We supply drives and motors to builders of indexing and packaging machines, who bolt the motors into their own frames.
We need a permanent magnet AC servo motor, with position feedback, for axes driven directly from the motor shaft.

1. Output: 17.5 Nm continuous at 1500 rpm (2.8 kW class) and 50 Nm peak for indexing, in both directions. Cogging must stay under 0.2 Nm peak to peak.
2. Supply: our existing drive gives three phases at 230 V, 12 A continuous and 35 A peak. It reads 1024 lines, an index and three commutation tracks as 5 V RS-422 pairs, and trips on a PTC thermistor circuit. The machine does any holding, so no brake is needed.
3. Mounting: 190 mm square face, pilot 120 mm h7 and 4 mm high, four M12 bolts on a 215 mm circle. The bolts go in from the motor's side with an ordinary socket.
4. Shaft end: 35 mm k6, ending 82 mm in front of the mounting face, with a 10 x 8 x 60 mm key. Customers push hubs fully home.
5. Shaft load: 1500 N across the shaft, 41 mm in front of the mounting face, together with 500 N along it either way. Bearing life is to be 20,000 hours at 1500 rpm.
6. Cables: customers' cables end in MIL-DTL-5015 size 22 plugs, arrangement 22-22 for power with earth and 22-14 for feedback. Both connect on top.
7. Room: at most 460 mm behind the mounting face. Only the connectors may stand outside the 190 mm square, and they may reach 115 mm above the shaft axis without their plugs.
8. Mass: at most 40 kg.
9. Environment: shaft level, IP65 against splash and dust, still air up to 40 °C, no fan.
10. Service: plugs and encoder must be reachable without disturbing the drive end.
11. Volume: 300 a year.

## Design

**A body that leaves the bolts free**

The mounting face settles the cross-section first. Bolts on a 215 mm circle sit 76 mm from the shaft axis both ways, so a plain 162 mm square body would cover them. A round tube could clear them. To hold body screws on a 164 mm circle with 4 mm of metal outside the threads, though, it must be 177 mm across. Over a 144 mm bore that is about 8,300 mm² of section, with no flat place for the connectors.

I choose a cross-shaped section: 162 mm over four flat lands, each 105 mm wide, with the corners cut away. It needs about 6,400 mm² and leaves 23.5 mm from each bolt axis to the land beside it, enough for a 26 mm socket. At 300 a year this suits an aluminium extrusion. The body pieces weigh about 10 kg. In cast iron they would add some 17 kg and take the motor past 40 kg.

**Torque within the length**

Torque goes with bore squared times stack length. A 90 mm bore and a 160 mm stack need a mean shear in the gap of 17.5 / (2π × 0.045² × 0.16) = 8.6 kPa, modest for an enclosed motor, though the heat run must show that still air is enough. With a 70 mm bore, the same shear needs a 264 mm stack, and the motor grows to 514 mm behind the face.

The stack cannot simply grow outward either. The corner notches come within 78.4 mm of the axis. A 150 mm stack, with its entry bore and O-ring lead-in, would leave 2 mm of wall there. At 144 mm the housing keeps 6 mm over the stack.

The laminations have 36 slots for six poles. I estimate 0.85 T in the gap, which gives 0.85 × 7.85 / 4.2 = 1.6 T in the 4.2 mm teeth. Eighteen equal coils of nine turns, each turn four 1 mm wires, should give about 1.5 Nm/A. That is 11.7 A at rated torque and 33 A at peak, close to the drive's 12 A and 35 A. The copper weighs 2.6 kg, so each phase is about 31 m long and 0.24 Ω when hot. The copper loss is 3 × 12² × 0.24 = 104 W.

Skewed slots would cut cogging, but they make the liners and winding awkward. I keep the slots straight and set the magnets in four rings, each turned 2.5° from the last, a quarter of a slot pitch.

The stack is shrunk into the housing, which needs no screws through the iron and gives the heat a direct way out. The interference is 0.2 mm. At 170 °C the bore has grown 144 × 23e-6 × 150 = 0.50 mm, so the stack drops in. In service aluminium outgrows steel by 0.0016 mm per kelvin. With tolerances against me, the grip lasts to about 130 °C, and I count on 125 °C. Still to be worked out are whether the 0.01 mm left there holds 50 Nm, and the cold stress in the 6 mm walls: round the whole bore it averages 0.2 / 144 × 70,000 = 97 MPa, but it is higher where the wall is thin, and 6063-T6 yields at about 170 MPa.

**Rotor and bearings**

Twenty-four neodymium arcs, 4.45 mm thick, are bonded to a 79 mm steel hub. At 1500 rpm each 46 g magnet pulls outward with 0.046 × 157² × 0.042 = 48 N, or 0.04 MPa over its 1,300 mm² of glue, which holds several MPa. An aramid band still holds any chip away from the stator. Over the band the rotor is 88.6 mm, leaving a 0.7 mm gap. The 89 mm balance rings at its ends touch first if the rotor is pulled sideways on its way in.

The 35 mm shaft end needs a shoulder, so the front bearing is the next size up, a 6208 with a 40 mm bore. The bearing middles are 298 mm apart and the load hangs 59 mm ahead of the front one. The front bearing takes 1500 × 357 / 298 = 1,797 N, or about 1,850 N with the rotor's weight. Along the shaft it sees 500 N plus 170 N of spring preload. The equivalent load is 0.56 × 1,850 + 1.9 × 670 = 2,310 N. With a 30.7 kN rating that gives 2,350 million turns, or 26,000 hours.

This bearing locates the shaft both ways: a screwed retainer holds its outer ring, and a shoulder and retaining ring hold its inner one. The rear 6206 slides in its seat against a wave spring. It has to, because the housing outgrows the shaft by 298 × 11e-6 × 60 = 0.2 mm over 60 K.

The shaft is 42CrMo4, turned and ground. Its weakest loaded section is the 37.5 mm retaining-ring groove. There the bending stress is 1500 × 50 × 32 / (π × 37.5³) = 14 MPa, and 50 Nm adds 5 MPa of shear. Even with a notch factor of 4 that makes under 70 MPa, against a fatigue strength of some 300 MPa, so the standard shaft end decides its size, not strength.

**Five body pieces and the way out for the leads**

The flange, shield and cover are machined from 6061 flat bar. The two housings are cut from one 6063 extrusion. It has grooves on three sides for cooling surface and a plain fourth side. The rear piece is turned over, so the connector gaskets lie on the plain land.

O-rings seal the four spigots, squeezed from 2 mm to 1.5 mm, and a lip seal closes the shaft. The shaft shoulder stands 1 mm proud of the pilot, so a hub pushed home cannot rub the seal.

A raised connector box was the other way to bring the cables out. The connectors need 15 mm below their base and 21.4 mm above it, so a box standing on the body would reach at least 117 mm. Let into the land, they reach 81 + 0.8 + 21.4 = 103.2 mm.

The encoder sits behind the rear bearing, on the shaft's tail, where the rear cover gives access. A thin steel tether keeps its body from turning and lets it follow run-out. The phase leads and thermistor wires are laced to the rear end turns and finish in two sockets snapped into the shield. Only short loops are free, too short to reach the shaft. Keyed plugs lead on to the connectors, whose tails are soldered on the bench. The earth lug has its own screw on the shield, where the paint must be masked.

**Putting it together**

The wound, impregnated stator goes into the hot housing from the front, down to its shoulder. The rotor is built and balanced, then joined to the flange and front bearing. It enters the stator held between centres, because the magnets pull hard sideways. Eight M5 screws close the front.

The shield follows, with spring and sockets, then the shaft seal from the front. The encoder goes on next. With direct current holding the rotor, its hub is turned by spanner flats to a commutation edge and clamped. Rear housing, connectors, plugs, cover, rating plate and output key finish the job. For service, four cover screws expose the plugs and the encoder.

**Check against the brief**

- Output: by calculation 17.5 Nm takes 11.7 A of the drive's 12 A, and 50 Nm takes 33 A of its 35 A. Warm magnets, saturation and the drag of seal, bearings and iron can use up margins of 3 and 5%, so both torques are to be tested, as are winding temperature at continuous load, demagnetisation at peak and cogging. If either torque falls short, the stack must grow into the 50 mm of length left.
- Supply and feedback: the winding gives about 140 V at 1500 rpm, under the drive's 230 V; its inductive drop at 33 A is to be worked out. The encoder has the lines and tracks asked for, and a thermistor bead sits in each phase. A board on the encoder's back is to send RS-422 pairs, but its line drivers aren't in the model yet and must be chosen.
- Mounting, shaft end and key: met at the sizes given. Socket room is met, with 23.5 mm.
- Shaft load: met for strength. Bearing life is met by load rating at 26,000 hours; grease life at temperature is to be tested.
- Cables: met, with size 22 receptacles 22-22 and 22-14, both on top.
- Room: met, 410 mm long, 162 mm across the body and 103.2 mm to the connector tops.
- Mass: met by estimate, 34 kg against 40 kg.
- IP65: to be tested.
- Service and volume: met, with no process that 300 a year rules out.

One weak spot must go before release: the thermistors trip at 155 °C, while the phase and thermistor plugs and the shrink fit are good for 125 °C, so in a long overload a live plug could soften, or the stator could turn and tear its leads. The beads must be of the 120 °C type (the model still has the 155 °C ones), and the heat run must measure those places too, with the encoder's small plugs, which are rated to only 85 °C, and show that 17.5 Nm in 40 °C air doesn't trip the beads.

Another stays open: the connectors stand 8 mm above the flange and can be knocked in handling, so a transport guard must be added. I accept that the encoder has to be aligned by hand on every motor.

design.py (build123d, millimetres) builds the pieces and their assembly, and ends with product, the parts list, where each made piece names the folder of its shop programs. Its other words: bodies: what moves as one, the first standing still; joins: how the copies of a body hold; joints: a tree, each at 0 in the pose drawn; flexible: thin and springy; cables: drawn only; order: each copy with the way it comes from, and how far; show: about six seconds of the product at work; stands: false if it is held, hung or bolted down; mounted: what a wall, door or bench holds; carries: the load of its use; yearly: how many are made in a year; spec: the ratings, loads, sizes and flows of such a product; drives: what moves each axis; tolerances: datums, sizes and fits that matter, by piece. Part 1 of 2:

FILE: design.py
"""Permanent magnet AC servo motor: 2.8 kW, 17.5 Nm at 1500 rpm, 190 mm flange.

Round pieces are built about z, which runs along the shaft toward the rear; y is up.
A station (..._AT) is a distance behind the mounting face.
"""
from math import acos, cos, degrees, hypot, pi, radians, sin, tan

from build123d import *


# Front flange
FLANGE_W, FLANGE_T, FLANGE_R = 190, 22, 16
PILOT_D, PILOT_H = 120, 4
MOUNT_CIRCLE, MOUNT_D = 215, 14  # clearance holes for M12
SCREW_CIRCLE, SCREW_SPREAD = 164, 14  # a screw this many degrees to each side of a diagonal
SCREW_HOLE, SCREW_BORE, SCREW_SINK = 5.8, 9.5, 5.2  # ISO 273 coarse, for ISO 4762 M5
BREAK, LEAD = 0.5, 1  # broken edges, lead-in chamfers
FRONT_SPIGOT_L, WEB_D = 13, 58
RELIEF_D, RELIEF_L = 70, 1.5  # the shoulder touches the outer ring only
RETAINER_D, RETAINER_T, RETAINER_CIRCLE, RETAINER_PLAY = 110, 7, 96, 0.2  # clamps the front bearing's outer ring
RETAINER_GAP = 0.5  # it stands off the flange, so that its screws bear on the ring

# Extruded profile: four lands, three of them grooved
BODY_W, LAND_W, NOTCH_R, EDGE_R = 162, 105, 10, 0.8
GROOVE_DEPTH, GROOVE_W, GROOVE_PITCH, SIDE_GROOVES = 3, 10, 16.5, 5
TOP_GROOVES = [(-25.5, 11), (-8.25, 10), (8.25, 10), (25.5, 11)]  # middle, width
EXTRUDED_BORE = 139

# Body, front to rear
HOUSING_L, SHIELD_T, REAR_L, COVER_T = 304, 10, 68, 6
HOUSING_AT = FLANGE_T
SHIELD_AT = HOUSING_AT + HOUSING_L
REAR_AT = SHIELD_AT + SHIELD_T
COVER_AT = REAR_AT + REAR_L
FRONT_REGISTER, REAR_REGISTER = 145, 142
SPIGOT_PLAY, COVER_PLAY = 0.04, 0.1  # spigots that centre a bearing, and those that only close the body
SPIGOT_L, SPIGOT_BORE = 10, 130
CORD, GLAND_W, GLAND_DEPTH, GLAND_FROM = 2, 2.7, 1.5, 4.5  # ISO 3601 O-ring grooves
MOUTH_L, MOUTH_ANGLE = 2.5, 20  # ISO 3601-2 lead-in of each bore that an O-ring enters
DOWEL_D, DOWEL_L, DOWEL_X, DOWEL_Y = 4, 20, 30, 71  # ISO 2338: shield and rear housing go on one way only
DOWEL_SEAT, DOWEL_HOLE, DOWEL_DEPTH = 3.98, 4.4, 7  # tight in the shield, free in both housings
LONG_SCREW_SINK = 38
COVER_SCREW_X, COVER_SCREW_Y, COVER_HOLE, COVER_SINK, COVER_HEAD = 71.5, 30, 4.5, 9.2, 8.96  # ISO 10642 M4
PITCH = {3: 0.5, 4: 0.7, 5: 0.8}  # ISO 261 coarse threads
BODY_THREAD, COVER_THREAD, RETAINER_THREAD, SMALL_THREAD, TETHER_THREAD, EARTH_THREAD = 15, 12, 11, 6, 9, 9  # depths

# Stator
STATOR_D, STATOR_BORE = 144, 90
STATOR_SHRINK = 0.2  # all along the stack: it drops into the housing at 170 C, and is gripped up to a housing of 125 C
SHEET, SHEETS, STACK_AT = 0.5, 320, 94
STACK_L = SHEET * SHEETS
SLOTS, TOOTH_W, SLOT_MOUTH, SLOT_FILLET = 36, 4.2, 2.2, 1.5
LIP_R, WEDGE_R, SLOT_R = 45.8, 46.4, 62  # radii along a slot
WELD_NOTCHES, WELD_NOTCH_R, WELD_NOTCH_DEPTH = 9, 2, 1  # shallow and out of step with the poles, so that they don't cog
LINER_T, LINER_CUFF = 0.25, 4
WEDGE_T, WEDGE_LAP = 0.35, 3  # the lap and the cuffs are the winding's creepage paths to the iron
COIL_SPAN, COIL_STRAIGHT = 5, 5  # slots; length past the stack
INNER_LEG, OUTER_LEG = (54, 54.5), (60.5, 62.5)  # radii at foot and head of the end turns' two layers
LEG_W, LEG_T, NOSE_FROM, NOSE_R, NOSE_W = 10, 6, 22, 8.5, 11
LINK_RING_R, LINK_RING_W, LINK_RING_H, END_TURN_L = 58.5, 12, 6, 35  # laced links and star point
THERMISTOR_D, THERMISTOR_L, THERMISTOR_FROM = 3, 13, 23  # a sleeved bead, and where its tip lies behind the stack
THERMISTOR_COILS = (1, 2, 3)  # neighbouring coils, one of each phase
UNDERCUT_W, UNDERCUT_DEPTH = 2.5, 0.3  # DIN 509 E

# Rotor
HUB_D, HUB_BORE, HUB_SHRINK = 79, 50, 0.05
POLES, MAGNET_RINGS, MAGNET_T, MAGNET_COVER, GLUE = 6, 4, 4.5, 0.8, 0.05
MAGNET_L = STACK_L / MAGNET_RINGS
MAGNET_STEP = 360 / SLOTS / MAGNET_RINGS  # stepped skew of one slot
PIN_D, PIN_L, PIN_HOLE, PIN_DEPTH = 8, 10, 8.05, 6  # ISO 2338, non-magnetic: one in each gap between magnets sets pole pitch and skew
BAND_D = 88.6
RING_D, RING_T = 89, 8  # the balance rings stand over the band, and guard it as the rotor goes in
HUB_KEY, HUB_KEY_DEPTH, HUB_KEYWAY_TO = (14, 9, 100), 5.5, 28.8  # DIN 6885 A

# Bearings and seal
FRONT_BEARING, FRONT_BEARING_AT = (40, 80, 18), 9  # ISO 15 size 6208
REAR_BEARING, REAR_BEARING_AT = (30, 62, 16), 308  # ISO 15 size 6206
BEARING_GRIP, SEAT_GRIP, BEARING_SLIDE = 0.01, 0.02, 0.02  # middles of the bands: k on the shaft, M6 fixed seat, G6 floating seat
CREEP_GROOVE_D = 65.2  # an O-ring in the floating seat keeps the outer ring centred and from creeping when warm
SHAFT_CLIP = (37.5, 1.85, 1.75, 4.4)  # DIN 471-40: groove, its width, thickness, breadth
CLIP_PLAY = 0.05
SPRING_D, SPRING_BORE, SPRING_T, SPRING_ROOM, SPRING_PRESS, SPRING_WAVES = 61, 52, 0.6, 3, 0.3, 4
SEAL_D, SEAL_W, SEAL_AT, SEAL_RIM, SEAL_LIP_D, SEAL_GRIP = 65, 8, -3, 2.5, 46, 0.1  # DIN 3760, 40 x 65 x 8
SHIELD_HUB_D, SHIELD_HUB_L, SHIELD_HOLE = 78, 24, 24

# Shaft
SHAFT_D, SHAFT_OUT, SHAFT_FILLET = 35, 82, 1
SHOULDER_AT = -PILOT_H - 1  # a hub that is pushed home clears pilot and seal
KEY, KEY_DEPTH, KEYWAY_W, KEYWAY_L, KEY_ANGLE = (10, 8, 60), 5, 9.97, 65, 38  # DIN 6885 A, tight in a P9 keyway
CENTRE_D, CENTRE_MOUTH, CENTRE_DEPTH = 3.15, 7.5, 7  # DIN 332 A
FRONT_NECK_D, COLLAR_D, COLLAR_L, REAR_NECK_D = 48, 56, 8, 38
TAIL_D, TAIL_END_AT, STUB_D, SHAFT_END_AT, STUB_PLAY, STUB_MOUTH = 20, 334, 12, 354, 0.01, 7  # the stub is ground g6 for the encoder's H7 hub
RING_AT = STACK_AT - RING_T
SHAFT_STEPS = [  # diameter, station of its rear end
    (SHAFT_D + BEARING_GRIP, SHOULDER_AT),
    (FRONT_BEARING[0] + BEARING_GRIP, FRONT_BEARING_AT + FRONT_BEARING[2]),
    (FRONT_NECK_D, RING_AT - COLLAR_L),
    (COLLAR_D, RING_AT),
    (HUB_BORE + HUB_SHRINK, STACK_AT + STACK_L + RING_T + 2 * LEAD),
    (REAR_NECK_D, REAR_BEARING_AT),
    (REAR_BEARING[0] + BEARING_GRIP, REAR_BEARING_AT + REAR_BEARING[2] + LEAD),
    (TAIL_D, TAIL_END_AT),
    (STUB_D - STUB_PLAY, SHAFT_END_AT),
]

# Encoder, its tether and its board
ENCODER_D, ENCODER_L, ENCODER_PAD, ENCODER_POST, ENCODER_HUB_D = 60, 20, 1.5, 3, 18
NECK_D, NECK_L, NECK_FLATS, NECK_FLATS_L = 12, 13.5, 10, 6  # the hub reaches through the board, for a 10 mm spanner
ENCODER_SCREW_R, RECESS_D, RECESS_DEPTH = 24, 70, 4
TETHER_T, TETHER_D, TETHER_BORE, TETHER_CORNER = 0.5, 90, 22, 3
ARM_W, ARM_L, ARM_ROOT, SLIT_W, PAD_W = 1, 15, 0.5, 1.5, 9  # the tether's spring arms: 105 N/mm across the shaft, 2500 Nm/rad about it
TETHER_SCREW_R, TETHER_SWING, SMALL_HOLE = 40, 12, 3.4
BOARD_D, BOARD_BORE, BOARD_T, BOARD_SCREW_R, BOARD_SCREW_ANGLE, BOARD_HOLE = 60, 14, 1.6, 25, 30, 3.2
PLUG_PITCH, OUTPUT_WAYS, OUTPUT_Y, INPUT_WAYS, INPUT_Y = 1.25, 14, 22, 8, -15  # JST GH
SOCKET_DEPTH, SOCKET_H, SOCKET_WALL, PLUG_TOP, PLUG_GRIP = 4.25, 4.2, 0.6, 7.3, 0.06
ENCODER_AT = REAR_AT + TETHER_T
ENCODER_BACK = ENCODER_PAD + ENCODER_L
BOARD_AT = ENCODER_AT + ENCODER_BACK + ENCODER_POST

# Ways for the leads
PHASE_HOLE, SENSOR_HOLE, PHASE_ANGLE, SENSOR_ANGLE, PANEL_R = 16, 10, 225, 315, 55  # two panel sockets in the shield
PANEL_RIM, PANEL_RIM_T, PANEL_PLAY, PANEL_WALL, PANEL_FLOOR = 2, 3, 0.1, 1.3, 4
BARB, BARB_L, LATCH_L, LATCH_SLIT, PANEL_KEY_W, PANEL_GRIP_L = 0.5, 4, 15, 1, 2.5, 12
LOOP_R, PHASE_FAN, SENSOR_FAN = 10, (0, 7, 7), (0, 9)  # each lead's free loop to its socket: bend radius, and degrees that it is turned inward
PANEL_T = SPIGOT_L + SHIELD_T
PANEL_PLUG_TOP = PANEL_T + BARB_L + PANEL_GRIP_L
EARTH_X, EARTH_Y, EARTH_HOLE, LUG_D, LUG_T, LUG_L, LUG_BARREL = -52, -8, 4.3, 9, 0.8, 17, 5
WASHER_D, WASHER_T = 9, 0.5  # DIN 137, pressed flat

# Receptacles: MIL-DTL-5015 MS3102, shell 22, thread 1 3/8-18 UNEF
SHELL_X, SHELL_AT, SHELL_HOLE = 27.75, 376, 33
BASE_W, BASE_T, BASE_R, BASE_HOLES, BASE_HOLE = 41.3, 2.3, 4.8, 31.75, 3.2
BARREL_D, BARREL_BORE, BARREL_H, THREAD_D, THREAD_PITCH, THREAD_FROM, THREAD_TURNS = 33.2, 30, 21.4, 34.9, 1.41, 7, 9
BARREL_BLEND = 1.5
SKIRT_D, SKIRT_L, INSERT_TOP, INSERT_NECK, CUP_L = 31.8, 9, 5, 28, 6
POWER_PIN_D, POWER_PIN_TOP, POWER_PIN_PITCH = 3.6, 19, 8.5
SIGNAL_PIN_D, SIGNAL_PIN_TOP, SIGNAL_PIN_PITCH = 1.6, 14.5, 4.7
GASKET_T, GASKET_FITTED, GASKET_W = 1, 0.8, 42.5

# Rating plate
PLATE_W, PLATE_L, PLATE_T, PLATE_R, PLATE_AT = 105, 61, 0.5, 3.5, 176
RIVET_X, RIVET_Y, RIVET_HEAD, RIVET_DOME = 97, 54, 5, 1.6
RIVET_D, RIVET_L, RIVET_HOLE, RIVET_DEPTH, PLATE_HOLE = 2.5, 5, 2.45, 6, 2.7


def polar(radius, angle):
    return radius * cos(radians(angle)), radius * sin(radians(angle))


BODY_SCREWS = [polar(SCREW_CIRCLE / 2, corner + side * SCREW_SPREAD) for corner in range(45, 360, 90) for side in (-1, 1)]
SHIELD_SCREWS = [(x, y) for x, y in BODY_SCREWS if abs(y) > abs(x)]
LONG_SCREWS = [(x, y) for x, y in BODY_SCREWS if abs(x) > abs(y)]
MOUNT_HOLES = [polar(MOUNT_CIRCLE / 2, corner) for corner in range(45, 360, 90)]
COVER_SCREWS = [(i * COVER_SCREW_X, j * COVER_SCREW_Y) for i, j in ((1, 1), (-1, 1), (-1, -1), (1, -1))]
BASE_SCREWS = [(i * BASE_HOLES / 2, j * BASE_HOLES / 2) for i, j in ((1, 1), (-1, 1), (-1, -1), (1, -1))]
RIVETS = [(i * RIVET_X / 2, j * RIVET_Y / 2) for i, j in ((1, 1), (-1, 1), (-1, -1), (1, -1))]
RETAINER_SCREWS = [polar(RETAINER_CIRCLE / 2, corner) for corner in range(45, 360, 90)]
PHASE_SPOT, SENSOR_SPOT = polar(PANEL_R, PHASE_ANGLE), polar(PANEL_R, SENSOR_ANGLE)
TETHER_SCREWS = [(-TETHER_SCREW_R, 0), (TETHER_SCREW_R, 0)]
ENCODER_SCREWS = [(0, -ENCODER_SCREW_R), (0, ENCODER_SCREW_R)]
BOARD_SCREWS = [polar(BOARD_SCREW_R, BOARD_SCREW_ANGLE + 120 * k) for k in range(3)]
POWER_PINS = [(i * POWER_PIN_PITCH / 2, j * POWER_PIN_PITCH / 2) for i, j in ((1, -1), (-1, -1), (1, 1), (-1, 1))]
SIGNAL_PINS = sorted(polar(ring * SIGNAL_PIN_PITCH, 90 + 360 / count * k) for ring, count in enumerate((1, 6, 12)) for k in range(count))
LOW = (Align.CENTER, Align.CENTER, Align.MIN)
HIGH = (Align.CENTER, Align.CENTER, Align.MAX)


# Sketches and features that several pieces share

def rounded(corners, plane=Plane.XY):
    """A closed outline through corners (u, v) or (u, v, radius)."""
    with BuildSketch(plane) as outline:
        Polygon(*[c[:2] for c in corners], align=None)
        for radius in sorted({c[2] for c in corners if len(c) > 2}):
            spots = [Vector(c[:2]) for c in corners if c[2:] == (radius,)]
            fillet([v for v in outline.vertices() if any((Vector(v) - s).length < 1e-6 for s in spots)], radius)
    return outline.sketch


def half_section(corners):
    """The outline (radius, z) of a piece that is revolved about z."""
    return rounded(corners, Plane.XZ)


def profile(top=(), sides=(), bottom=()):
    """Corners of the body's section, anticlockwise; each land takes its grooves as (middle, width)."""
    out, land, floor = BODY_W / 2, LAND_W / 2, BODY_W / 2 - GROOVE_DEPTH
    corners = []
    for quarter, grooves in enumerate((sides, top, sides, bottom)):
        face = [(out, -land, EDGE_R)]
        for middle, width in grooves:
            a, b = middle - width / 2, middle + width / 2
            face += [(out, a, EDGE_R), (floor, a, EDGE_R), (floor, b, EDGE_R), (out, b, EDGE_R)]
        face += [(out, land, EDGE_R), (land, land, NOTCH_R)]
        for _ in range(quarter):
            face = [(-y, x, r) for x, y, r in face]
        corners += face
    return corners


SIDES = [((k - (SIDE_GROOVES - 1) / 2) * GROOVE_PITCH, GROOVE_W) for k in range(SIDE_GROOVES)]
HOUSING_PROFILE = profile(top=TOP_GROOVES, sides=SIDES)  # plain underside
REAR_PROFILE = profile(bottom=TOP_GROOVES, sides=SIDES)  # the same extrusion, turned over
PLATE_PROFILE = profile()


def spigot(register, foot, length, way, play=SPIGOT_PLAY):
    """Corners (radius, z) along a spigot with its O-ring groove and lead-in, from its foot to its end."""
    r, root = (register - play) / 2, register / 2 - GLAND_DEPTH
    steps = [(r, 0), (r, GLAND_FROM), (root, GLAND_FROM), (root, GLAND_FROM + GLAND_W), (r, GLAND_FROM + GLAND_W), (r, length - BREAK), (r - BREAK, length)]
    return [(radius, foot + way * along) for radius, along in steps]


def mouth(register, face, way):
    """Corners (radius, z) of a bore's lead-in, from its face inward."""
    return [(register / 2 + MOUTH_L * tan(radians(MOUTH_ANGLE)), face), (register / 2, face + way * MOUTH_L)]


def tap_drill_depth(size, depth):
    return depth + 3 * PITCH[size]


def tapped(size, depth):
    """A blind metric thread, down from each of the current locations."""
    Cylinder(size / 2, depth, align=HIGH, mode=Mode.SUBTRACT)
    Cylinder((size - PITCH[size]) / 2, tap_drill_depth(size, depth), align=HIGH, mode=Mode.SUBTRACT)


def rims(part, diameter, *stations):
    """The round edges of that diameter at those heights."""
    return [e for e in part.edges().filter_by(GeomType.CIRCLE)
            if abs(2 * e.radius - diameter) < 1e-4 and any(abs(e.arc_center.Z - z) < 1e-4 for z in stations)]


def top_land(z):
    """The top land, z behind a piece's front face."""
    return Plane((0, BODY_W / 2, z), x_dir=(-1, 0, 0), z_dir=(0, 1, 0))


FRONT_FACE = Plane((0, 0, 0), x_dir=(1, 0, 0), z_dir=(0, 0, -1))


# Body

def make_front_flange():
    seat_d = FRONT_BEARING[1] - SEAT_GRIP
    back, seal_floor = FLANGE_T + FRONT_SPIGOT_L, SEAL_AT + SEAL_W
    with BuildPart() as flange:
        with BuildSketch():
            RectangleRounded(FLANGE_W, FLANGE_W, FLANGE_R)
        extrude(amount=FLANGE_T)
        chamfer(flange.edges().group_by(Axis.Z)[0], BREAK)
        Cylinder(PILOT_D / 2, PILOT_H, align=HIGH)
        revolve(half_section([(0, FLANGE_T), *spigot(FRONT_REGISTER, FLANGE_T, FRONT_SPIGOT_L, 1), (0, back)]), Axis.Z)
        revolve(half_section([
            (0, -PILOT_H), (SEAL_D / 2, -PILOT_H), (SEAL_D / 2, seal_floor), (WEB_D / 2, seal_floor),
            (WEB_D / 2, FRONT_BEARING_AT - RELIEF_L), (RELIEF_D / 2, FRONT_BEARING_AT - RELIEF_L), (RELIEF_D / 2, FRONT_BEARING_AT),
            (seat_d / 2, FRONT_BEARING_AT), (seat_d / 2, back), (0, back)]), Axis.Z, mode=Mode.SUBTRACT)
        chamfer(rims(flange, PILOT_D, -PILOT_H), BREAK)
        chamfer(rims(flange, SEAL_D, -PILOT_H) + rims(flange, seat_d, back), LEAD)
        with Locations(FRONT_FACE):
            with Locations(*MOUNT_HOLES):
                CounterSinkHole(MOUNT_D / 2, MOUNT_D / 2 + BREAK, counter_sink_angle=90)
            with Locations(*BODY_SCREWS):
                CounterBoreHole(SCREW_HOLE / 2, SCREW_BORE / 2, SCREW_SINK)
        with Locations((0, 0, back)), Locations(*RETAINER_SCREWS):
            tapped(5, RETAINER_THREAD)
    return flange.part


RETAINER_AT = FRONT_BEARING_AT + FRONT_BEARING[2]
RETAINER_NOSE_D, RETAINER_NOSE_L = FRONT_BEARING[1] - RETAINER_PLAY, FLANGE_T + FRONT_SPIGOT_L + RETAINER_GAP - RETAINER_AT
RETAINER_L = RETAINER_NOSE_L + RETAINER_T


def make_bearing_retainer():
    with BuildPart() as retainer:
        Cylinder(RETAINER_NOSE_D / 2, RETAINER_NOSE_L, align=LOW)
        with Locations((0, 0, RETAINER_NOSE_L)):
            Cylinder(RETAINER_D / 2, RETAINER_T, align=LOW)
        Hole(RELIEF_D / 2)
        chamfer(rims(retainer, RETAINER_NOSE_D, 0) + rims(retainer, RETAINER_D, RETAINER_NOSE_L, RETAINER_L) + rims(retainer, RELIEF_D, 0, RETAINER_L), BREAK)
        with Locations(*RETAINER_SCREWS):
            Hole(SCREW_HOLE / 2)
    return retainer.part


SEAT_FROM, SHOULDER = STACK_AT - HOUSING_AT - LEAD, STACK_AT - HOUSING_AT + STACK_L
STATOR_SEAT = [(FRONT_REGISTER / 2, SEAT_FROM - 2 * LEAD), (STATOR_D / 2, SEAT_FROM), (STATOR_D / 2, SHOULDER), (REAR_REGISTER / 2, SHOULDER)]


def make_housing():
    with BuildPart() as housing:
        extrude(rounded(HOUSING_PROFILE), HOUSING_L)
        revolve(half_section([(0, 0), *mouth(FRONT_REGISTER, 0, 1), *STATOR_SEAT, *mouth(REAR_REGISTER, HOUSING_L, -1)[::-1], (0, HOUSING_L)]), Axis.Z, mode=Mode.SUBTRACT)
        with Locations((0, 0, SHOULDER)):
            Cylinder(STATOR_D / 2 + UNDERCUT_DEPTH, UNDERCUT_W, align=HIGH, mode=Mode.SUBTRACT)
        with Locations(FRONT_FACE, Plane.XY.offset(HOUSING_L)), Locations(*BODY_SCREWS):
            tapped(5, BODY_THREAD)
        with Locations(top_land(PLATE_AT - HOUSING_AT)), Locations(*RIVETS):
            Hole(RIVET_HOLE / 2, RIVET_DEPTH)
        with Locations((DOWEL_X, DOWEL_Y, HOUSING_L)):
            Cylinder(DOWEL_HOLE / 2, DOWEL_DEPTH, align=HIGH, mode=Mode.SUBTRACT)
    return housing.part


CREEP_RING_AT = REAR_BEARING_AT + REAR_BEARING[2] / 2


def make_rear_shield():
    seat_d, back = REAR_BEARING[1] + BEARING_SLIDE, SHIELD_T + SPIGOT_L
    floor = REAR_BEARING_AT + REAR_BEARING[2] + SPRING_ROOM - SHIELD_AT
    with BuildPart() as shield:
        extrude(rounded(PLATE_PROFILE), SHIELD_T)
        revolve(half_section([(0, 0), *spigot(REAR_REGISTER, 0, SPIGOT_L, -1), (0, -SPIGOT_L)]), Axis.Z)
        revolve(half_section([(SPIGOT_BORE / 2, SHIELD_T), *spigot(REAR_REGISTER, SHIELD_T, SPIGOT_L, 1, COVER_PLAY), (SPIGOT_BORE / 2, back)]), Axis.Z)
        Cylinder(SHIELD_HUB_D / 2, SHIELD_HUB_L, align=HIGH)
        with Locations((0, 0, floor)):
            Cylinder(seat_d / 2, SHIELD_HUB_L + floor, align=HIGH, mode=Mode.SUBTRACT)
        with Locations((0, 0, CREEP_RING_AT - SHIELD_AT)):
            Cylinder(CREEP_GROOVE_D / 2, GLAND_W, mode=Mode.SUBTRACT)
        chamfer(rims(shield, seat_d, -SHIELD_HUB_L) + rims(shield, SHIELD_HUB_D, -SHIELD_HUB_L), LEAD)
        chamfer(rims(shield, SPIGOT_BORE, back), BREAK)
        with Locations((0, 0, SHIELD_T)):
            CounterBoreHole(SHIELD_HOLE / 2, RECESS_D / 2, RECESS_DEPTH)
            with Locations(*SHIELD_SCREWS):
                CounterBoreHole(SCREW_HOLE / 2, SCREW_BORE / 2, SCREW_SINK)
            with Locations(*LONG_SCREWS):
                Hole(SCREW_HOLE / 2)
            with Locations(PHASE_SPOT):
                Hole(PHASE_HOLE / 2)
            with Locations(SENSOR_SPOT):
                Hole(SENSOR_HOLE / 2)
            with Locations((DOWEL_X, DOWEL_Y)):
                Hole(DOWEL_SEAT / 2)
            with Locations(*TETHER_SCREWS):
                tapped(3, TETHER_THREAD)
            with Locations((EARTH_X, EARTH_Y)):
                tapped(4, EARTH_THREAD)
    return shield.part


def make_rear_housing():
    with BuildPart() as housing:
        extrude(rounded(REAR_PROFILE), REAR_L)
        revolve(half_section([(0, 0), *mouth(REAR_REGISTER, 0, 1), *mouth(REAR_REGISTER, REAR_L, -1)[::-1], (0, REAR_L)]), Axis.Z, mode=Mode.SUBTRACT)
        with Locations((DOWEL_X, DOWEL_Y)):
            Cylinder(DOWEL_HOLE / 2, DOWEL_DEPTH, align=LOW, mode=Mode.SUBTRACT)
        with Locations((0, 0, REAR_L)):
            with Locations(*LONG_SCREWS):
                CounterBoreHole(SCREW_HOLE / 2, SCREW_BORE / 2, LONG_SCREW_SINK)
            with Locations(*COVER_SCREWS):
                tapped(4, COVER_THREAD)
        with Locations(top_land(SHELL_AT - REAR_AT)), Locations((-SHELL_X, 0), (SHELL_X, 0)):
            Hole(SHELL_HOLE / 2, BODY_W / 4)
            with Locations(*BASE_SCREWS):
                tapped(3, SMALL_THREAD)
    return housing.part


def make_rear_cover():
    with BuildPart() as cover:
        extrude(rounded(PLATE_PROFILE), COVER_T)
        chamfer(cover.edges().group_by(Axis.Z)[-1], BREAK)
        revolve(half_section([(SPIGOT_BORE / 2, 0), *spigot(REAR_REGISTER, 0, SPIGOT_L, -1, COVER_PLAY), (SPIGOT_BORE / 2, -SPIGOT_L)]), Axis.Z)
        chamfer(rims(cover, SPIGOT_BORE, -SPIGOT_L), BREAK)
        with Locations((0, 0, COVER_T)), Locations(*COVER_SCREWS):
            CounterSinkHole(COVER_HOLE / 2, COVER_SINK / 2, counter_sink_angle=90)
    return cover.part


def make_rating_plate():
    with BuildPart() as plate:
        with BuildSketch():
            RectangleRounded(PLATE_W, PLATE_L, PLATE_R)
            with Locations(*RIVETS):
                Circle(PLATE_HOLE / 2, mode=Mode.SUBTRACT)
        extrude(amount=PLATE_T)
    return plate.part


# Stator

def slot_half(radius, inset=0):
    """Half a slot's width between two teeth with parallel sides."""
    return radius * tan(pi / SLOTS) - (TOOTH_W / 2 + inset) / cos(pi / SLOTS)


def both_sides(corners):
    """Corners on the +y side, outward, completed by their mirror image."""
    return [(c[0], -c[1], *c[2:]) for c in corners] + corners[::-1]


SLOT_OUTLINE = both_sides([(STATOR_BORE / 2 - LEAD, SLOT_MOUTH / 2), (LIP_R, SLOT_MOUTH / 2), (WEDGE_R, slot_half(WEDGE_R)), (SLOT_R, slot_half(SLOT_R), SLOT_FILLET)])
WELD_NOTCH_SPOTS = [polar(STATOR_D / 2 - WELD_NOTCH_DEPTH + WELD_NOTCH_R, 180 / SLOTS + 360 / WELD_NOTCHES * k) for k in range(WELD_NOTCHES)]


def make_lamination():
    slot = rounded(SLOT_OUTLINE)
    with BuildPart() as lamination:
        with BuildSketch():
            Circle((STATOR_D + STATOR_SHRINK) / 2)
            Circle(STATOR_BORE / 2, mode=Mode.SUBTRACT)
            with PolarLocations(0, SLOTS):
                add(slot, mode=Mode.SUBTRACT)
            with Locations(*WELD_NOTCH_SPOTS):
                Circle(WELD_NOTCH_R, mode=Mode.SUBTRACT)
        extrude(amount=SHEET)
    return lamination.part


LINED, WEDGED = GLUE + LINER_T + GLUE, GLUE + LINER_T + GLUE + WEDGE_T  # from a tooth to the inside of the liner, and of the wedge's leg
WEDGE_FROM = WEDGE_R + GLUE
WEDGE_TO = WEDGE_FROM + WEDGE_LAP


def flank(inset, *radii):
    """Corners along a slot's side, that far from the tooth."""
    return [(radius, slot_half(radius, inset)) for radius in radii]


def slot_floor(inset):
    """Corners at a slot's bottom, inside a lining that is creased twice in each corner."""
    floor, crease = SLOT_R - inset, SLOT_FILLET - inset
    return [*flank(inset, floor - crease), (floor, slot_half(floor, inset) - crease)]


COIL_SIDE = both_sides(flank(WEDGED + GLUE, WEDGE_FROM + WEDGE_T + GLUE, WEDGE_TO + GLUE) + flank(LINED, WEDGE_TO + GLUE) + slot_floor(LINED))
THERMISTOR_SPOTS = [polar(LINK_RING_R, (2 * k + COIL_SPAN / 2) * 360 / SLOTS) for k in THERMISTOR_COILS]


def make_slot_liners():
    """A folded liner for each slot, up to the teeth's lips; the set as one piece"""
    with BuildSketch() as liner:
        add(rounded(both_sides(flank(GLUE, WEDGE_FROM) + slot_floor(GLUE))))
        add(rounded(both_sides(flank(GLUE + LINER_T, WEDGE_R) + slot_floor(GLUE + LINER_T))), mode=Mode.SUBTRACT)
    with BuildPart() as liners:
        with BuildSketch(), PolarLocations(0, SLOTS):
            add(liner.sketch)
        extrude(amount=STACK_L + 2 * LINER_CUFF)
    return liners.part


def make_slot_wedges():
    """A U-shaped wedge caps each coil side, its legs inside the liner; the set as one piece"""
    wedge = rounded(both_sides(flank(LINED, WEDGE_FROM, WEDGE_TO) + flank(WEDGED, WEDGE_TO, WEDGE_FROM + WEDGE_T)))
    with BuildPart() as wedges:
        with BuildSketch(), PolarLocations(0, SLOTS):
            add(wedge)
        extrude(amount=STACK_L + 2 * LINER_CUFF)
    return wedges.part


def coil():
    """One of the equal coils: two sides in their slots, and at each end two slanting legs that meet in a nose."""
    span, straight, nose_at = COIL_SPAN * 360 / SLOTS, STACK_L / 2 + COIL_STRAIGHT, STACK_L / 2 + NOSE_FROM
    with BuildPart() as turns:
        for (foot_r, head_r), start in ((INNER_LEG, 0), (OUTER_LEG, span)):
            extrude(rounded(COIL_SIDE, Plane.XY.rotated((0, 0, start))), straight)
            foot, head = Vector(*polar(foot_r, start), straight), Vector(*polar(head_r, span / 2), nose_at)
            with BuildSketch(Plane(foot, x_dir=polar(1, (start + span / 2) / 2 + 90))):
                SlotOverall(LEG_W, LEG_T)
            extrude(amount=(head - foot).length, dir=head - foot)
        middle = Vector(*polar((INNER_LEG[1] + OUTER_LEG[1]) / 2, span / 2), nose_at)
        nose = both_sides([(0, NOSE_W / 2), (NOSE_R - LEAD, NOSE_W / 2), (NOSE_R, NOSE_W / 2 - 2 * LEAD)])
        revolve(rounded(nose, Plane(middle, x_dir=polar(-1, span / 2))), Axis(middle, polar(1, span / 2 + 90)), 180)
        mirror(about=Plane.XY)
    return turns.part


def make_stator_winding():
    """Six coils in series to a phase, each 9 turns of 4 wires: 45% fill, 1.5 Nm/A, 140 V at 1500 rpm.

    Wires, phase separators, lacing and resin are drawn as one solid
    """
    one_coil = coil()
    with BuildPart() as winding:
        with BuildSketch(Plane.XZ), Locations((LINK_RING_R, STACK_L / 2 + END_TURN_L - LINK_RING_H / 2)):
            RectangleRounded(LINK_RING_W, LINK_RING_H, LINK_RING_H / 3)
        revolve(axis=Axis.Z)
        with PolarLocations(0, SLOTS // 2):
            add(one_coil)
        with Locations((0, 0, STACK_L / 2 + THERMISTOR_FROM - GLUE)), Locations(*THERMISTOR_SPOTS):
            Cylinder(THERMISTOR_D / 2 + GLUE, THERMISTOR_L, align=LOW, mode=Mode.SUBTRACT)
    return winding.part


def make_thermistor():
    with BuildPart() as thermistor:
        Cylinder(THERMISTOR_D / 2, THERMISTOR_L, align=LOW)
        fillet(rims(thermistor, THERMISTOR_D, 0), LEAD)
    return thermistor.part


# Rotor

def shaft_contour(reliefs=True, stock=0):
    """Corners (radius, z) along the shaft. Ground seats take the stock, and end in an undercut at their shoulder."""
    out, seat, neck, collar, hub, rear_neck, rear_seat, tail, stub = [d / 2 for d, _ in SHAFT_STEPS]
    z = [-SHAFT_OUT, *[end for _, end in SHAFT_STEPS]]

    def undercut(r, shoulder, way):
        if not reliefs:
            return [(r + stock, shoulder)]
        floor = r - UNDERCUT_DEPTH
        return [(r + stock, shoulder + way * (UNDERCUT_W + 3 * stock)), (floor, shoulder + way * (UNDERCUT_W - 3 * UNDERCUT_DEPTH)), (floor, shoulder, 0.8)][::-way]

    def front_end(r, at, size=BREAK, extra=0):
        return [(r - size, at), (r + extra, at + size + extra)]

    def rear_end(r, at, size=BREAK, extra=0):
        return [(r + extra, at - size - extra), (r - size, at)]

    return [*front_end(out, z[0], extra=stock), (out + stock, z[1], SHAFT_FILLET),
            *front_end(seat, z[1], extra=stock), *undercut(seat, z[2], -1),
            *front_end(neck, z[2]), (neck, z[3], SHAFT_FILLET), *front_end(collar, z[3]), *rear_end(collar, z[4]),
            *undercut(hub, z[4], 1), *rear_end(hub, z[5], LEAD, stock), (rear_neck, z[5], SHAFT_FILLET), *rear_end(rear_neck, z[6]),
            *undercut(rear_seat, z[6], 1), *rear_end(rear_seat, z[7], LEAD, stock), (tail, z[7], SHAFT_FILLET), *rear_end(tail, z[8]),
            *undercut(stub, z[8], 1), *rear_end(stub, z[9], extra=stock)]


def centre_depth(wide, hole):
    """How deep a 60 degree centre runs from its mouth to its hole."""
    return (wide - hole) / 2 / tan(radians(30))


def make_shaft():
    groove_d, groove_w, clip_t, _ = SHAFT_CLIP
    with BuildPart() as shaft:
        revolve(half_section([(0, -SHAFT_OUT), *shaft_contour(), (0, SHAFT_END_AT)]), Axis.Z)
        with BuildSketch(Plane.XY.offset(FRONT_BEARING_AT - clip_t - CLIP_PLAY)):
            Circle(FRONT_NECK_D / 2)
            Circle(groove_d / 2, mode=Mode.SUBTRACT)
        extrude(amount=groove_w, mode=Mode.SUBTRACT)
        with BuildSketch(Plane.XZ.offset(KEY_DEPTH - SHAFT_D / 2)), Locations((0, -SHAFT_OUT)):
            SlotOverall(2 * KEYWAY_L, KEYWAY_W, rotation=90)
        extrude(amount=-KEY[1], mode=Mode.SUBTRACT)
        with BuildSketch(Plane.XZ.offset(HUB_KEY_DEPTH - HUB_BORE / 2)), Locations((0, STACK_AT + STACK_L / 2)):
            SlotOverall(HUB_KEY[2], HUB_KEY[0], rotation=90)
        extrude(amount=-HUB_KEY[1], mode=Mode.SUBTRACT)
        with Locations(FRONT_FACE.offset(SHAFT_OUT)):
            CounterSinkHole(CENTRE_D / 2, CENTRE_MOUTH / 2, CENTRE_DEPTH, counter_sink_angle=60)
        with Locations((0, 0, SHAFT_END_AT)):
            CounterSinkHole(5 / 2, STUB_MOUTH / 2, BODY_THREAD, counter_sink_angle=60)
            tapped(5, BODY_THREAD)
    return shaft.part


def parallel_key(width, height, length):
    with BuildPart() as key:
        with BuildSketch():
            SlotOverall(length, width, rotation=90)
        extrude(amount=height)
        chamfer(key.edges().filter_by(Plane.XY), BREAK)
    return key.part


def make_output_key():
    return parallel_key(*KEY)


def make_hub_key():
    return parallel_key(*HUB_KEY)


HUB_TURN = 90  # from the hub's keyway, along its x, to the shaft's
PIN_SEATS = [((ring + 0.5) * MAGNET_L, (pole + (1 + MAGNET_COVER) / 2) * 360 / POLES + MAGNET_STEP * ring - HUB_TURN) for ring in range(MAGNET_RINGS) for pole in range(POLES)]
PIN_FLOORS = [Plane((*polar(HUB_D / 2 - PIN_DEPTH, angle), z), x_dir=(0, 0, 1), z_dir=(*polar(1, angle), 0)) for z, angle in PIN_SEATS]


def make_rotor_hub():
    with BuildPart() as hub:
        Cylinder(HUB_D / 2, STACK_L, align=LOW)
        Hole(HUB_BORE / 2)
        chamfer(rims(hub, HUB_BORE, 0, STACK_L), LEAD)
        chamfer(rims(hub, HUB_D, 0, STACK_L), BREAK)
        Box(HUB_KEYWAY_TO, HUB_KEY[0], STACK_L, align=(Align.MIN, Align.CENTER, Align.MIN), mode=Mode.SUBTRACT)
        with Locations(*PIN_FLOORS):
            Cylinder(PIN_HOLE / 2, PIN_L, align=LOW, mode=Mode.SUBTRACT)
    return hub.part


def make_balance_ring():
    with BuildPart() as ring:
        Cylinder(RING_D / 2, RING_T, align=LOW)
        Hole(HUB_BORE / 2)
        chamfer(ring.edges().filter_by(GeomType.CIRCLE), BREAK)
    return ring.part


def make_magnet():
    with BuildPart() as magnet:
        with BuildSketch(Plane.XZ), Locations((HUB_D / 2 + GLUE, 0)):
            Rectangle(MAGNET_T - GLUE, MAGNET_L - 4 * GLUE, align=(Align.MIN, Align.CENTER))
        revolve(axis=Axis.Z, revolution_arc=MAGNET_COVER * 360 / POLES)
    return magnet.part


def make_rotor_band():
    with BuildPart() as band:
        Cylinder(BAND_D / 2, STACK_L, align=LOW)
        Hole(HUB_D / 2 + MAGNET_T)
    return band.part


# Bearings, rings and seals

def bearing_ring(bore, outside, width, inner):
    """One ring of a sealed ball bearing; the outer one carries the row of balls and the seals, drawn as one"""
    land, middle = (outside - bore) / 8, width / 2
    a, b, rib = bore / 2, outside / 2, bore / 2 + 1.2 * land
    track = [(rib, middle - land), (rib - land / 2, middle - land / 3), (rib - land / 2, middle + land / 3), (rib, middle + land)]
    with BuildPart() as ring:
        if inner:
            revolve(half_section([(a, 0, LEAD), (rib, 0), *track, (rib, width), (a, width, LEAD)]), Axis.Z)
        else:
            balls = [(r + BEARING_SLIDE, z) for r, z in [(rib, width - BREAK), *track[::-1], (rib, BREAK)]]
            revolve(half_section([(b - land, BREAK), (b - land, 0), (b, 0, LEAD), (b, width, LEAD), (b - land, width), (b - land, width - BREAK), *balls]), Axis.Z)
    return ring.part


def make_front_bearing_inner():
    return bearing_ring(*FRONT_BEARING, True)


def make_front_bearing_outer():
    return bearing_ring(*FRONT_BEARING, False)


def make_rear_bearing_inner():
    return bearing_ring(*REAR_BEARING, True)


def make_rear_bearing_outer():
    return bearing_ring(*REAR_BEARING, False)


def make_shaft_retaining_ring():
    """A tapered ring with two eyes."""
    groove_d, _, thickness, breadth = SHAFT_CLIP
    eye_r = groove_d / 2 + 0.75 * breadth
    eye_angle = 1.4 * breadth / eye_r * 180 / pi
    with BuildPart() as ring:
        with BuildSketch():
            with Locations((0, -breadth / 4)):
                Circle(eye_r)
            Circle(groove_d / 2, mode=Mode.SUBTRACT)
            with Locations(*[polar(eye_r, 90 + side * eye_angle) for side in (-1, 1)]):
                Circle(breadth * 0.6)
                Circle(breadth / 4, mode=Mode.SUBTRACT)
            Rectangle(1.7 * breadth, groove_d, align=(Align.CENTER, Align.MIN), mode=Mode.SUBTRACT)
        extrude(amount=thickness)
    return ring.part


def make_wave_spring():
    """Its room squeezes it by 2 mm; it is drawn only a few tenths higher than that room"""
    swing, steps = (SPRING_ROOM + SPRING_PRESS - SPRING_T) / 2, 8

    def strip(k):
        z = SPRING_ROOM / 2 + swing * cos(2 * pi * k / steps)
        plane = Plane((0, 0, z), x_dir=(*polar(1, 360 / SPRING_WAVES * k / steps), 0), z_dir=(*polar(1, 360 / SPRING_WAVES * k / steps - 90), 0))
        return rounded(both_sides([(SPRING_BORE / 2, SPRING_T / 2), (SPRING_D / 2, SPRING_T / 2)]), plane)

    with BuildPart() as spring:
        for wave in range(SPRING_WAVES):
            loft([strip(wave * steps + k) for k in range(steps + 1)], ruled=True)
    return spring.part


def make_seal_case():
    r, inner = (SEAL_D + SEAL_GRIP) / 2, SEAL_D / 2 - SEAL_RIM
    with BuildPart() as case:
        revolve(half_section([(inner, 0), (r, 0, BREAK), (r, SEAL_W, LEAD), (SEAL_LIP_D / 2, SEAL_W), (SEAL_LIP_D / 2, SEAL_W - SEAL_RIM), (inner, SEAL_W - SEAL_RIM, 2 * LEAD)]), Axis.Z)
    return case.part


def make_seal_lip():
    r, outer = FRONT_BEARING[0] / 2, SEAL_LIP_D / 2
    with BuildPart() as lip:
        revolve(half_section([(r + BREAK, LEAD), (outer, LEAD, LEAD), (outer, SEAL_W), (r + LEAD, SEAL_W), (r + LEAD, SEAL_W / 2 + LEAD), (r - 0.2, SEAL_RIM)]), Axis.Z)
    return lip.part


def o_ring(bore):
    with BuildPart() as ring:
        Torus((bore + CORD) / 2, CORD / 2)
    return ring.part


def make_front_o_ring():
    return o_ring(FRONT_REGISTER - 2 * GLAND_DEPTH)


def make_rear_o_ring():
    return o_ring(REAR_REGISTER - 2 * GLAND_DEPTH)


def make_bearing_o_ring():
    return o_ring(REAR_BEARING[1])


# Encoder

def make_encoder_body():
    with BuildPart() as body:
        with Locations((0, 0, ENCODER_PAD)):
            Cylinder(ENCODER_D / 2, ENCODER_L, align=LOW)
        chamfer(body.edges().filter_by(GeomType.CIRCLE), BREAK)
        Hole(ENCODER_HUB_D / 2 + GLUE)
        with Locations(*ENCODER_SCREWS):
            Cylinder(4, ENCODER_PAD, align=LOW)
        with Locations((0, 0, ENCODER_BACK)), Locations(*BOARD_SCREWS):
            Cylinder(3, ENCODER_POST, align=LOW)
        with Locations(FRONT_FACE), Locations(*ENCODER_SCREWS):
            tapped(3, TETHER_THREAD)
        with Locations((0, 0, ENCODER_BACK + ENCODER_POST)), Locations(*BOARD_SCREWS):
            tapped(3, TETHER_THREAD)
    return body.part


def make_encoder_hub():
    """With the rotor held by direct current, a spanner on the flats turns the hub to the edge of track U, and holds it while its screw is tightened."""
    with BuildPart() as hub:
        with Locations((0, 0, BREAK)):
            Cylinder(ENCODER_HUB_D / 2, ENCODER_BACK - BREAK, align=LOW)
        with Locations((0, 0, ENCODER_BACK)):
            Cylinder(NECK_D / 2, NECK_L, align=LOW)
        with Locations((0, 0, ENCODER_BACK + NECK_L)), PolarLocations(NECK_FLATS / 2, 2):
            Box(NECK_D, NECK_D, NECK_FLATS_L, align=(Align.MIN, Align.CENTER, Align.MAX), mode=Mode.SUBTRACT)
        with Locations(FRONT_FACE):
            CounterBoreHole(SCREW_HOLE / 2, STUB_D / 2, SHAFT_END_AT - ENCODER_AT)
        chamfer(rims(hub, STUB_D, BREAK), BREAK)
    return hub.part


def tether_outline():
    """A cross flexure: the rim on the shield carries a floating square by four arms along y, and the square carries the encoder by four arms along x."""
    outside, inside, pad = ENCODER_SCREW_R + ARM_W / 2, ENCODER_SCREW_R - ARM_W / 2, PAD_W / 2
    slit = rounded(both_sides([
        (inside - pad - SLIT_W, pad + SLIT_W, TETHER_CORNER + ARM_ROOT), (inside - SLIT_W, pad + SLIT_W, ARM_ROOT), (inside - SLIT_W, pad + ARM_L, ARM_ROOT),
        (inside, pad + ARM_L, ARM_ROOT), (inside, pad, ARM_ROOT), (inside - pad, pad, TETHER_CORNER - ARM_ROOT)]))
    with BuildSketch() as outline:
        Circle(TETHER_D / 2)
        Circle(RECESS_D / 2, mode=Mode.SUBTRACT)
        RectangleRounded(2 * outside, 2 * outside, TETHER_CORNER)
        Rectangle(2 * TETHER_SCREW_R, PAD_W)
        RectangleRounded(PAD_W, 2 * ENCODER_SCREW_R + PAD_W, TETHER_CORNER)
        roots = [v for v in outline.vertices() if abs(Vector(v).length - hypot(outside, pad)) < 1e-6]
        fillet(roots, ARM_ROOT)
        fillet([v for v in outline.vertices() if abs(Vector(v).length - RECESS_D / 2) < 1e-6], TETHER_CORNER)
        with PolarLocations(0, 4):
            add(slit, mode=Mode.SUBTRACT)
        Circle(TETHER_BORE / 2, mode=Mode.SUBTRACT)
        with Locations(*ENCODER_SCREWS):
            Circle(SMALL_HOLE / 2, mode=Mode.SUBTRACT)
        for side in (0, 180):
            with BuildLine(mode=Mode.PRIVATE) as swing:
                CenterArc((0, 0), TETHER_SCREW_R, side - TETHER_SWING / 2, TETHER_SWING)
            SlotArc(swing.wire(), SMALL_HOLE, mode=Mode.SUBTRACT)
    return outline.sketch


def make_encoder_tether():
    with BuildPart() as tether:
        extrude(tether_outline(), TETHER_T)
    return tether.part


def make_encoder_board():
    with BuildPart() as board:
        Cylinder(BOARD_D / 2, BOARD_T, align=LOW)
        Hole(BOARD_BORE / 2)
        with Locations(*BOARD_SCREWS):
            Hole(BOARD_HOLE / 2)
    return board.part


def plug_outline(ways, grip=0):
    """A plug's section, with the rib that keys it."""
    with BuildSketch() as outline:
        Rectangle((ways + 0.2) * PLUG_PITCH + grip, SOCKET_DEPTH - 3 * SOCKET_WALL)
        Rectangle(3 * PLUG_PITCH, SOCKET_DEPTH / 2 - SOCKET_WALL, align=(Align.CENTER, Align.MIN))
    return outline.sketch


def socket(ways):
    with BuildPart() as header:
        Box((ways + 2.6) * PLUG_PITCH, SOCKET_DEPTH, SOCKET_H, align=LOW)
        extrude(Pos(0, 0, LEAD) * plug_outline(ways), SOCKET_H, mode=Mode.SUBTRACT)
    return header.part


def plug(ways):
    with BuildPart() as housing:
        extrude(Pos(0, 0, LEAD) * plug_outline(ways, PLUG_GRIP), PLUG_TOP - LEAD)
    return housing.part


def make_output_socket():
    return socket(OUTPUT_WAYS)


def make_output_plug():
    return plug(OUTPUT_WAYS)


def make_input_socket():
    return socket(INPUT_WAYS)


def make_input_plug():
    return plug(INPUT_WAYS)


# Receptacles and wiring

def insert_rib():
    """The rib in a shell that keeps its insert."""
    with BuildSketch(Plane.XZ) as section, Locations((INSERT_NECK / 2, 0)):
        Rectangle((BARREL_BORE - INSERT_NECK) / 2, BASE_T, align=Align.MIN)
    return section.sketch


def make_receptacle_shell():
    """The coupling thread is drawn as rings"""
    crests = [corner for k in range(THREAD_TURNS) for corner in (
        (BARREL_D / 2, THREAD_FROM + k * THREAD_PITCH), (THREAD_D / 2, THREAD_FROM + (k + 0.4) * THREAD_PITCH), (THREAD_D / 2, THREAD_FROM + (k + 0.6) * THREAD_PITCH))]
    with BuildPart() as shell:
        with BuildSketch():
            RectangleRounded(BASE_W, BASE_W, BASE_R)
            Circle(BARREL_BORE / 2, mode=Mode.SUBTRACT)
            with Locations(*BASE_SCREWS):
                Circle(BASE_HOLE / 2, mode=Mode.SUBTRACT)
        extrude(amount=BASE_T)
        revolve(half_section([
            (BARREL_BORE / 2, -SKIRT_L), (SKIRT_D / 2, -SKIRT_L), (SKIRT_D / 2, 0), (BARREL_D / 2, 0), *crests,
            (BARREL_D / 2, THREAD_FROM + THREAD_TURNS * THREAD_PITCH), (BARREL_D / 2, BARREL_H, BREAK), (BARREL_BORE / 2, BARREL_H, BREAK)]), Axis.Z)
        fillet(rims(shell, BARREL_D, BASE_T), BARREL_BLEND)
        revolve(insert_rib(), Axis.Z)
        with Locations((0, BARREL_BORE / 2 - BREAK, INSERT_TOP)):
            Box(SIGNAL_PIN_D, 2 * LEAD, BARREL_H - INSERT_TOP - LEAD, align=LOW)  # polarising key
    return shell.part


def insert(pins, pin_d):
    with BuildPart() as insulator:
        with BuildSketch(Plane.XY.offset(-SKIRT_L)):
            Circle(BARREL_BORE / 2)
            with Locations(*pins):
                Circle(pin_d / 2, mode=Mode.SUBTRACT)
        extrude(amount=SKIRT_L + INSERT_TOP)
        revolve(insert_rib(), Axis.Z, mode=Mode.SUBTRACT)
    return insulator.part


def make_power_insert():
    return insert(POWER_PINS, POWER_PIN_D)


def make_feedback_insert():
    return insert(SIGNAL_PINS, SIGNAL_PIN_D)


def contact(d, top):
    """A round-nosed pin with a solder cup under the insert."""
    foot = -SKIRT_L - CUP_L
    with BuildPart() as pin:
        revolve(half_section([(0, foot), (0.75 * d, foot), (0.75 * d, -SKIRT_L), (d / 2, -SKIRT_L), (d / 2, top, 0.4 * d), (0, top)]), Axis.Z)
    return pin.part


def make_power_contact():
    return contact(POWER_PIN_D, POWER_PIN_TOP)


def make_feedback_contact():
    return contact(SIGNAL_PIN_D, SIGNAL_PIN_TOP)


def gasket_outline():
    with BuildSketch() as outline:
        RectangleRounded(GASKET_W, GASKET_W, BASE_R)
        Circle(SHELL_HOLE / 2, mode=Mode.SUBTRACT)
        with Locations(*BASE_SCREWS):
            Circle(BASE_HOLE / 2, mode=Mode.SUBTRACT)
    return outline.sketch


def make_gasket():
    with BuildPart() as gasket:
        extrude(gasket_outline(), GASKET_T)
    return gasket.part

def panel_socket(hole):
    """It is pushed through the shield from the winding's side, until its four latches catch; the wide slit keys the plug."""
    r, top = hole / 2 - PANEL_PLAY, PANEL_T + BARB_L
    with BuildPart() as housing:
        revolve(half_section([
            (0, -PANEL_RIM_T), (hole / 2 + PANEL_RIM, -PANEL_RIM_T, BREAK), (hole / 2 + PANEL_RIM, 0), (r, 0), (r, PANEL_T + PANEL_PLAY), (hole / 2 + BARB, PANEL_T + PANEL_PLAY),
            (hole / 2 + BARB, PANEL_T + LEAD), (r - BREAK, top), (r - PANEL_WALL, top), (r - PANEL_WALL, PANEL_FLOOR), (0, PANEL_FLOOR)]), Axis.Z)
        with BuildSketch(Plane.XY.offset(top)):
            with PolarLocations(0, 2, 0, 180):
                Rectangle(2 * hole, LATCH_SLIT)
            Rectangle(hole, PANEL_KEY_W, align=(Align.MIN, Align.CENTER))
        extrude(amount=-LATCH_L, mode=Mode.SUBTRACT)
    return housing.part


def panel_plug(hole):
    r = hole / 2 - PANEL_PLAY
    with BuildPart() as housing:
        with Locations((0, 0, PANEL_PLUG_TOP)):
            Cylinder(r - PANEL_WALL + PLUG_GRIP / 2, PANEL_PLUG_TOP - PANEL_FLOOR, align=HIGH)
            Cylinder(r, PANEL_GRIP_L, align=HIGH)
        chamfer(housing.edges().group_by(Axis.Z)[0] + housing.edges().group_by(Axis.Z)[-1], BREAK)
        with Locations((0, 0, PANEL_T + BARB_L)):
            Box(r - BREAK, PANEL_KEY_W - 2 * PANEL_PLAY, LATCH_L - LEAD, align=(Align.MIN, Align.CENTER, Align.MAX))
    return housing.part


def make_phase_socket():
    return panel_socket(PHASE_HOLE)


def make_phase_plug():
    return panel_plug(PHASE_HOLE)


def make_thermistor_socket():
    return panel_socket(SENSOR_HOLE)


def make_thermistor_plug():
    return panel_plug(SENSOR_HOLE)


def make_earth_lug():
    with BuildPart() as lug:
        with BuildSketch():
            Circle(LUG_D / 2)
            Rectangle(LUG_BARREL - LEAD, LUG_L - LEAD, align=(Align.CENTER, Align.MIN))
            Circle(EARTH_HOLE / 2, mode=Mode.SUBTRACT)
        extrude(amount=LUG_T)
        with BuildSketch(Plane.XZ.offset(-LUG_L)), Locations((0, LUG_BARREL / 2 + GLUE)):
            Circle(LUG_BARREL / 2)
        extrude(amount=LUG_L / 2)
    return lug.part


# Fasteners, to their standards

def cap_screw(length, d=5, head=8.5, key=4):
    with BuildPart() as screw:
        revolve(half_section([(0, -length), (0.38 * d, -length), (d / 2, 0.12 * d - length), (d / 2, 0), (head / 2, 0), (head / 2, d, BREAK), (0, d)]), Axis.Z)
        with BuildSketch(Plane.XY.offset(d)):
            RegularPolygon(key / 2, 6, major_radius=False)
        extrude(amount=-0.55 * d, mode=Mode.SUBTRACT)
    return screw.part


def pan_screw(length, d, head, height):
    with BuildPart() as screw:
        revolve(half_section([(0, -length), (0.38 * d, -length), (d / 2, 0.12 * d - length), (d / 2, 0), (head / 2, 0), (head / 2, height, 0.6 * height), (0, height)]), Axis.Z)
        with BuildSketch(Plane.XY.offset(height)):
            Rectangle(d, d / 5)
            Rectangle(d / 5, d)
        extrude(amount=-height / 2, mode=Mode.SUBTRACT)
    return screw.part


def make_flange_screw():
    return cap_screw(30)


def make_shield_screw():
    return cap_screw(16)


def make_long_screw():
    return cap_screw(50)


def make_small_screw():
    return pan_screw(8, 3, 5.6, 2.4)


def make_earth_screw():
    return pan_screw(8, 4, 8, 3.1)


def make_cover_screw(length=16, d=4, head=COVER_HEAD, key=2.5):
    with BuildPart() as screw:
        revolve(half_section([(0, -length), (0.38 * d, -length), (d / 2, 0.12 * d - length), (d / 2, (d - head) / 2), (head / 2, 0), (0, 0)]), Axis.Z)
        with BuildSketch():
            RegularPolygon(key / 2, 6, major_radius=False)
        extrude(amount=-0.45 * d, mode=Mode.SUBTRACT)
    return screw.part


def dowel(d, length):
    with BuildPart() as pin:
        Cylinder(d / 2, length, align=LOW)
        chamfer(pin.edges().filter_by(GeomType.CIRCLE), d / 10)
    return pin.part


def make_shield_dowel():
    return dowel(DOWEL_D, DOWEL_L)


def make_magnet_dowel():
    return dowel(PIN_D, PIN_L)


def make_earth_washer():
    with BuildPart() as washer:
        Cylinder(WASHER_D / 2, WASHER_T, align=LOW)
        Hole(EARTH_HOLE / 2)
    return washer.part


def make_plate_rivet():
    """The flutes that bite into the housing are drawn as a plain, tight shank"""
    with BuildPart() as rivet:
        with BuildSketch(Plane.XZ):
            with BuildLine():
                Polyline((0, RIVET_DOME), (0, -RIVET_L), (RIVET_D / 2 - 0.3, -RIVET_L), (RIVET_D / 2, BREAK - RIVET_L), (RIVET_D / 2, 0), (RIVET_HEAD / 2, 0))
                TangentArc((0, RIVET_DOME), (RIVET_HEAD / 2, 0), tangent=(1, 0))
            make_face()
        revolve(axis=Axis.Z)
    return rivet.part


# Places: the motor lies along y with its shaft toward -y and its flange on the floor.
MOTOR = Plane((0, 0, FLANGE_W / 2), x_dir=(-1, 0, 0), z_dir=(0, 1, 0)).location
ROTOR = MOTOR * Rot(0, 0, KEY_ANGLE)
FORWARD = Rot(180, 0, 0)
UPWARD = Rot(-90, 0, 0) * Rot(0, 0, 180)
POWER_SEAT, FEEDBACK_SEAT = (MOTOR * top_land(SHELL_AT).location * Pos(x, 0) for x in (SHELL_X, -SHELL_X))
POWER, FEEDBACK = (seat * Pos(0, 0, GASKET_FITTED) for seat in (POWER_SEAT, FEEDBACK_SEAT))
PLATE = MOTOR * top_land(PLATE_AT).location
OUTPUT, INPUT = (MOTOR * Pos(0, y, BOARD_AT + BOARD_T) for y in (OUTPUT_Y, INPUT_Y))
LINK_RING_AT = STACK_AT + STACK_L + END_TURN_L
SENSORS = [MOTOR * Pos(x, y, STACK_AT + STACK_L + THERMISTOR_FROM) for x, y in THERMISTOR_SPOTS]
PHASE_PANEL, SENSOR_PANEL = (MOTOR * Rot(0, 0, angle) * Pos(PANEL_R, 0, SHIELD_AT - SPIGOT_L) for angle in (PHASE_ANGLE, SENSOR_ANGLE))
HUB = ROTOR * Pos(0, 0, STACK_AT) * Rot(0, 0, HUB_TURN)
LUG = MOTOR * Pos(EARTH_X, EARTH_Y, REAR_AT)
GLAND_MIDDLE = GLAND_FROM + GLAND_W / 2


def at(station, x=0, y=0):
    return MOTOR * Pos(x, y, station)


def on_rotor(station, y=0):
    return ROTOR * Pos(0, y, station)


def magnet_seats(first_pole):
    """Station and angle of the magnets of every other pole."""
    return [(STACK_AT + (ring + 0.5) * MAGNET_L, 360 / POLES * pole + MAGNET_STEP * ring) for ring in range(MAGNET_RINGS) for pole in range(first_pole, POLES, 2)]


if __name__ == "__main__":
    lamination, magnet, magnet_dowel, thermistor = make_lamination(), make_magnet(), make_magnet_dowel(), make_thermistor()
    balance_ring, rear_o_ring, gasket, shell = make_balance_ring(), make_rear_o_ring(), make_gasket(), make_receptacle_shell()
    flange_screw, shield_screw, long_screw, cover_screw = make_flange_screw(), make_shield_screw(), make_long_screw(), make_cover_screw()
    small_screw, rivet, power_contact, feedback_contact = make_small_screw(), make_plate_rivet(), make_power_contact(), make_feedback_contact()
    assembly = Compound(children=[
        at(0) * make_front_flange(),  # Front flange-1
        at(HOUSING_AT) * make_housing(),  # Housing-1
        at(SHIELD_AT) * make_rear_shield(),  # Rear shield-1
        at(REAR_AT) * make_rear_housing(),  # Rear housing-1
        at(COVER_AT) * make_rear_cover(),  # Rear cover-1
        *[at(STACK_AT + k * SHEET) * lamination for k in range(SHEETS)],  # Stator lamination
        at(STACK_AT - LINER_CUFF) * make_slot_liners(),  # Slot liners-1
        at(STACK_AT - LINER_CUFF) * make_slot_wedges(),  # Slot wedges-1
        at(STACK_AT + STACK_L / 2) * make_stator_winding(),  # Stator winding-1
        *[sensor * thermistor for sensor in SENSORS],  # Thermistor
        on_rotor(0) * make_shaft(),  # Shaft-1
        on_rotor(KEY[2] / 2 - SHAFT_OUT + BREAK, SHAFT_D / 2 - KEY_DEPTH) * UPWARD * make_output_key(),  # Output key-1
        on_rotor(STACK_AT + STACK_L / 2, HUB_BORE / 2 - HUB_KEY_DEPTH) * UPWARD * make_hub_key(),  # Hub key-1
        HUB * make_rotor_hub(),  # Rotor hub-1
        *[HUB * floor.location * magnet_dowel for floor in PIN_FLOORS],  # Magnet dowel
        *[on_rotor(station) * balance_ring for station in (RING_AT, STACK_AT + STACK_L)],  # Balance ring
        *[on_rotor(station) * Rot(0, 0, angle) * magnet for station, angle in magnet_seats(0)],  # North magnet
        *[on_rotor(station) * Rot(0, 0, angle) * magnet for station, angle in magnet_seats(1)],  # South magnet
        on_rotor(STACK_AT) * make_rotor_band(),  # Rotor band-1
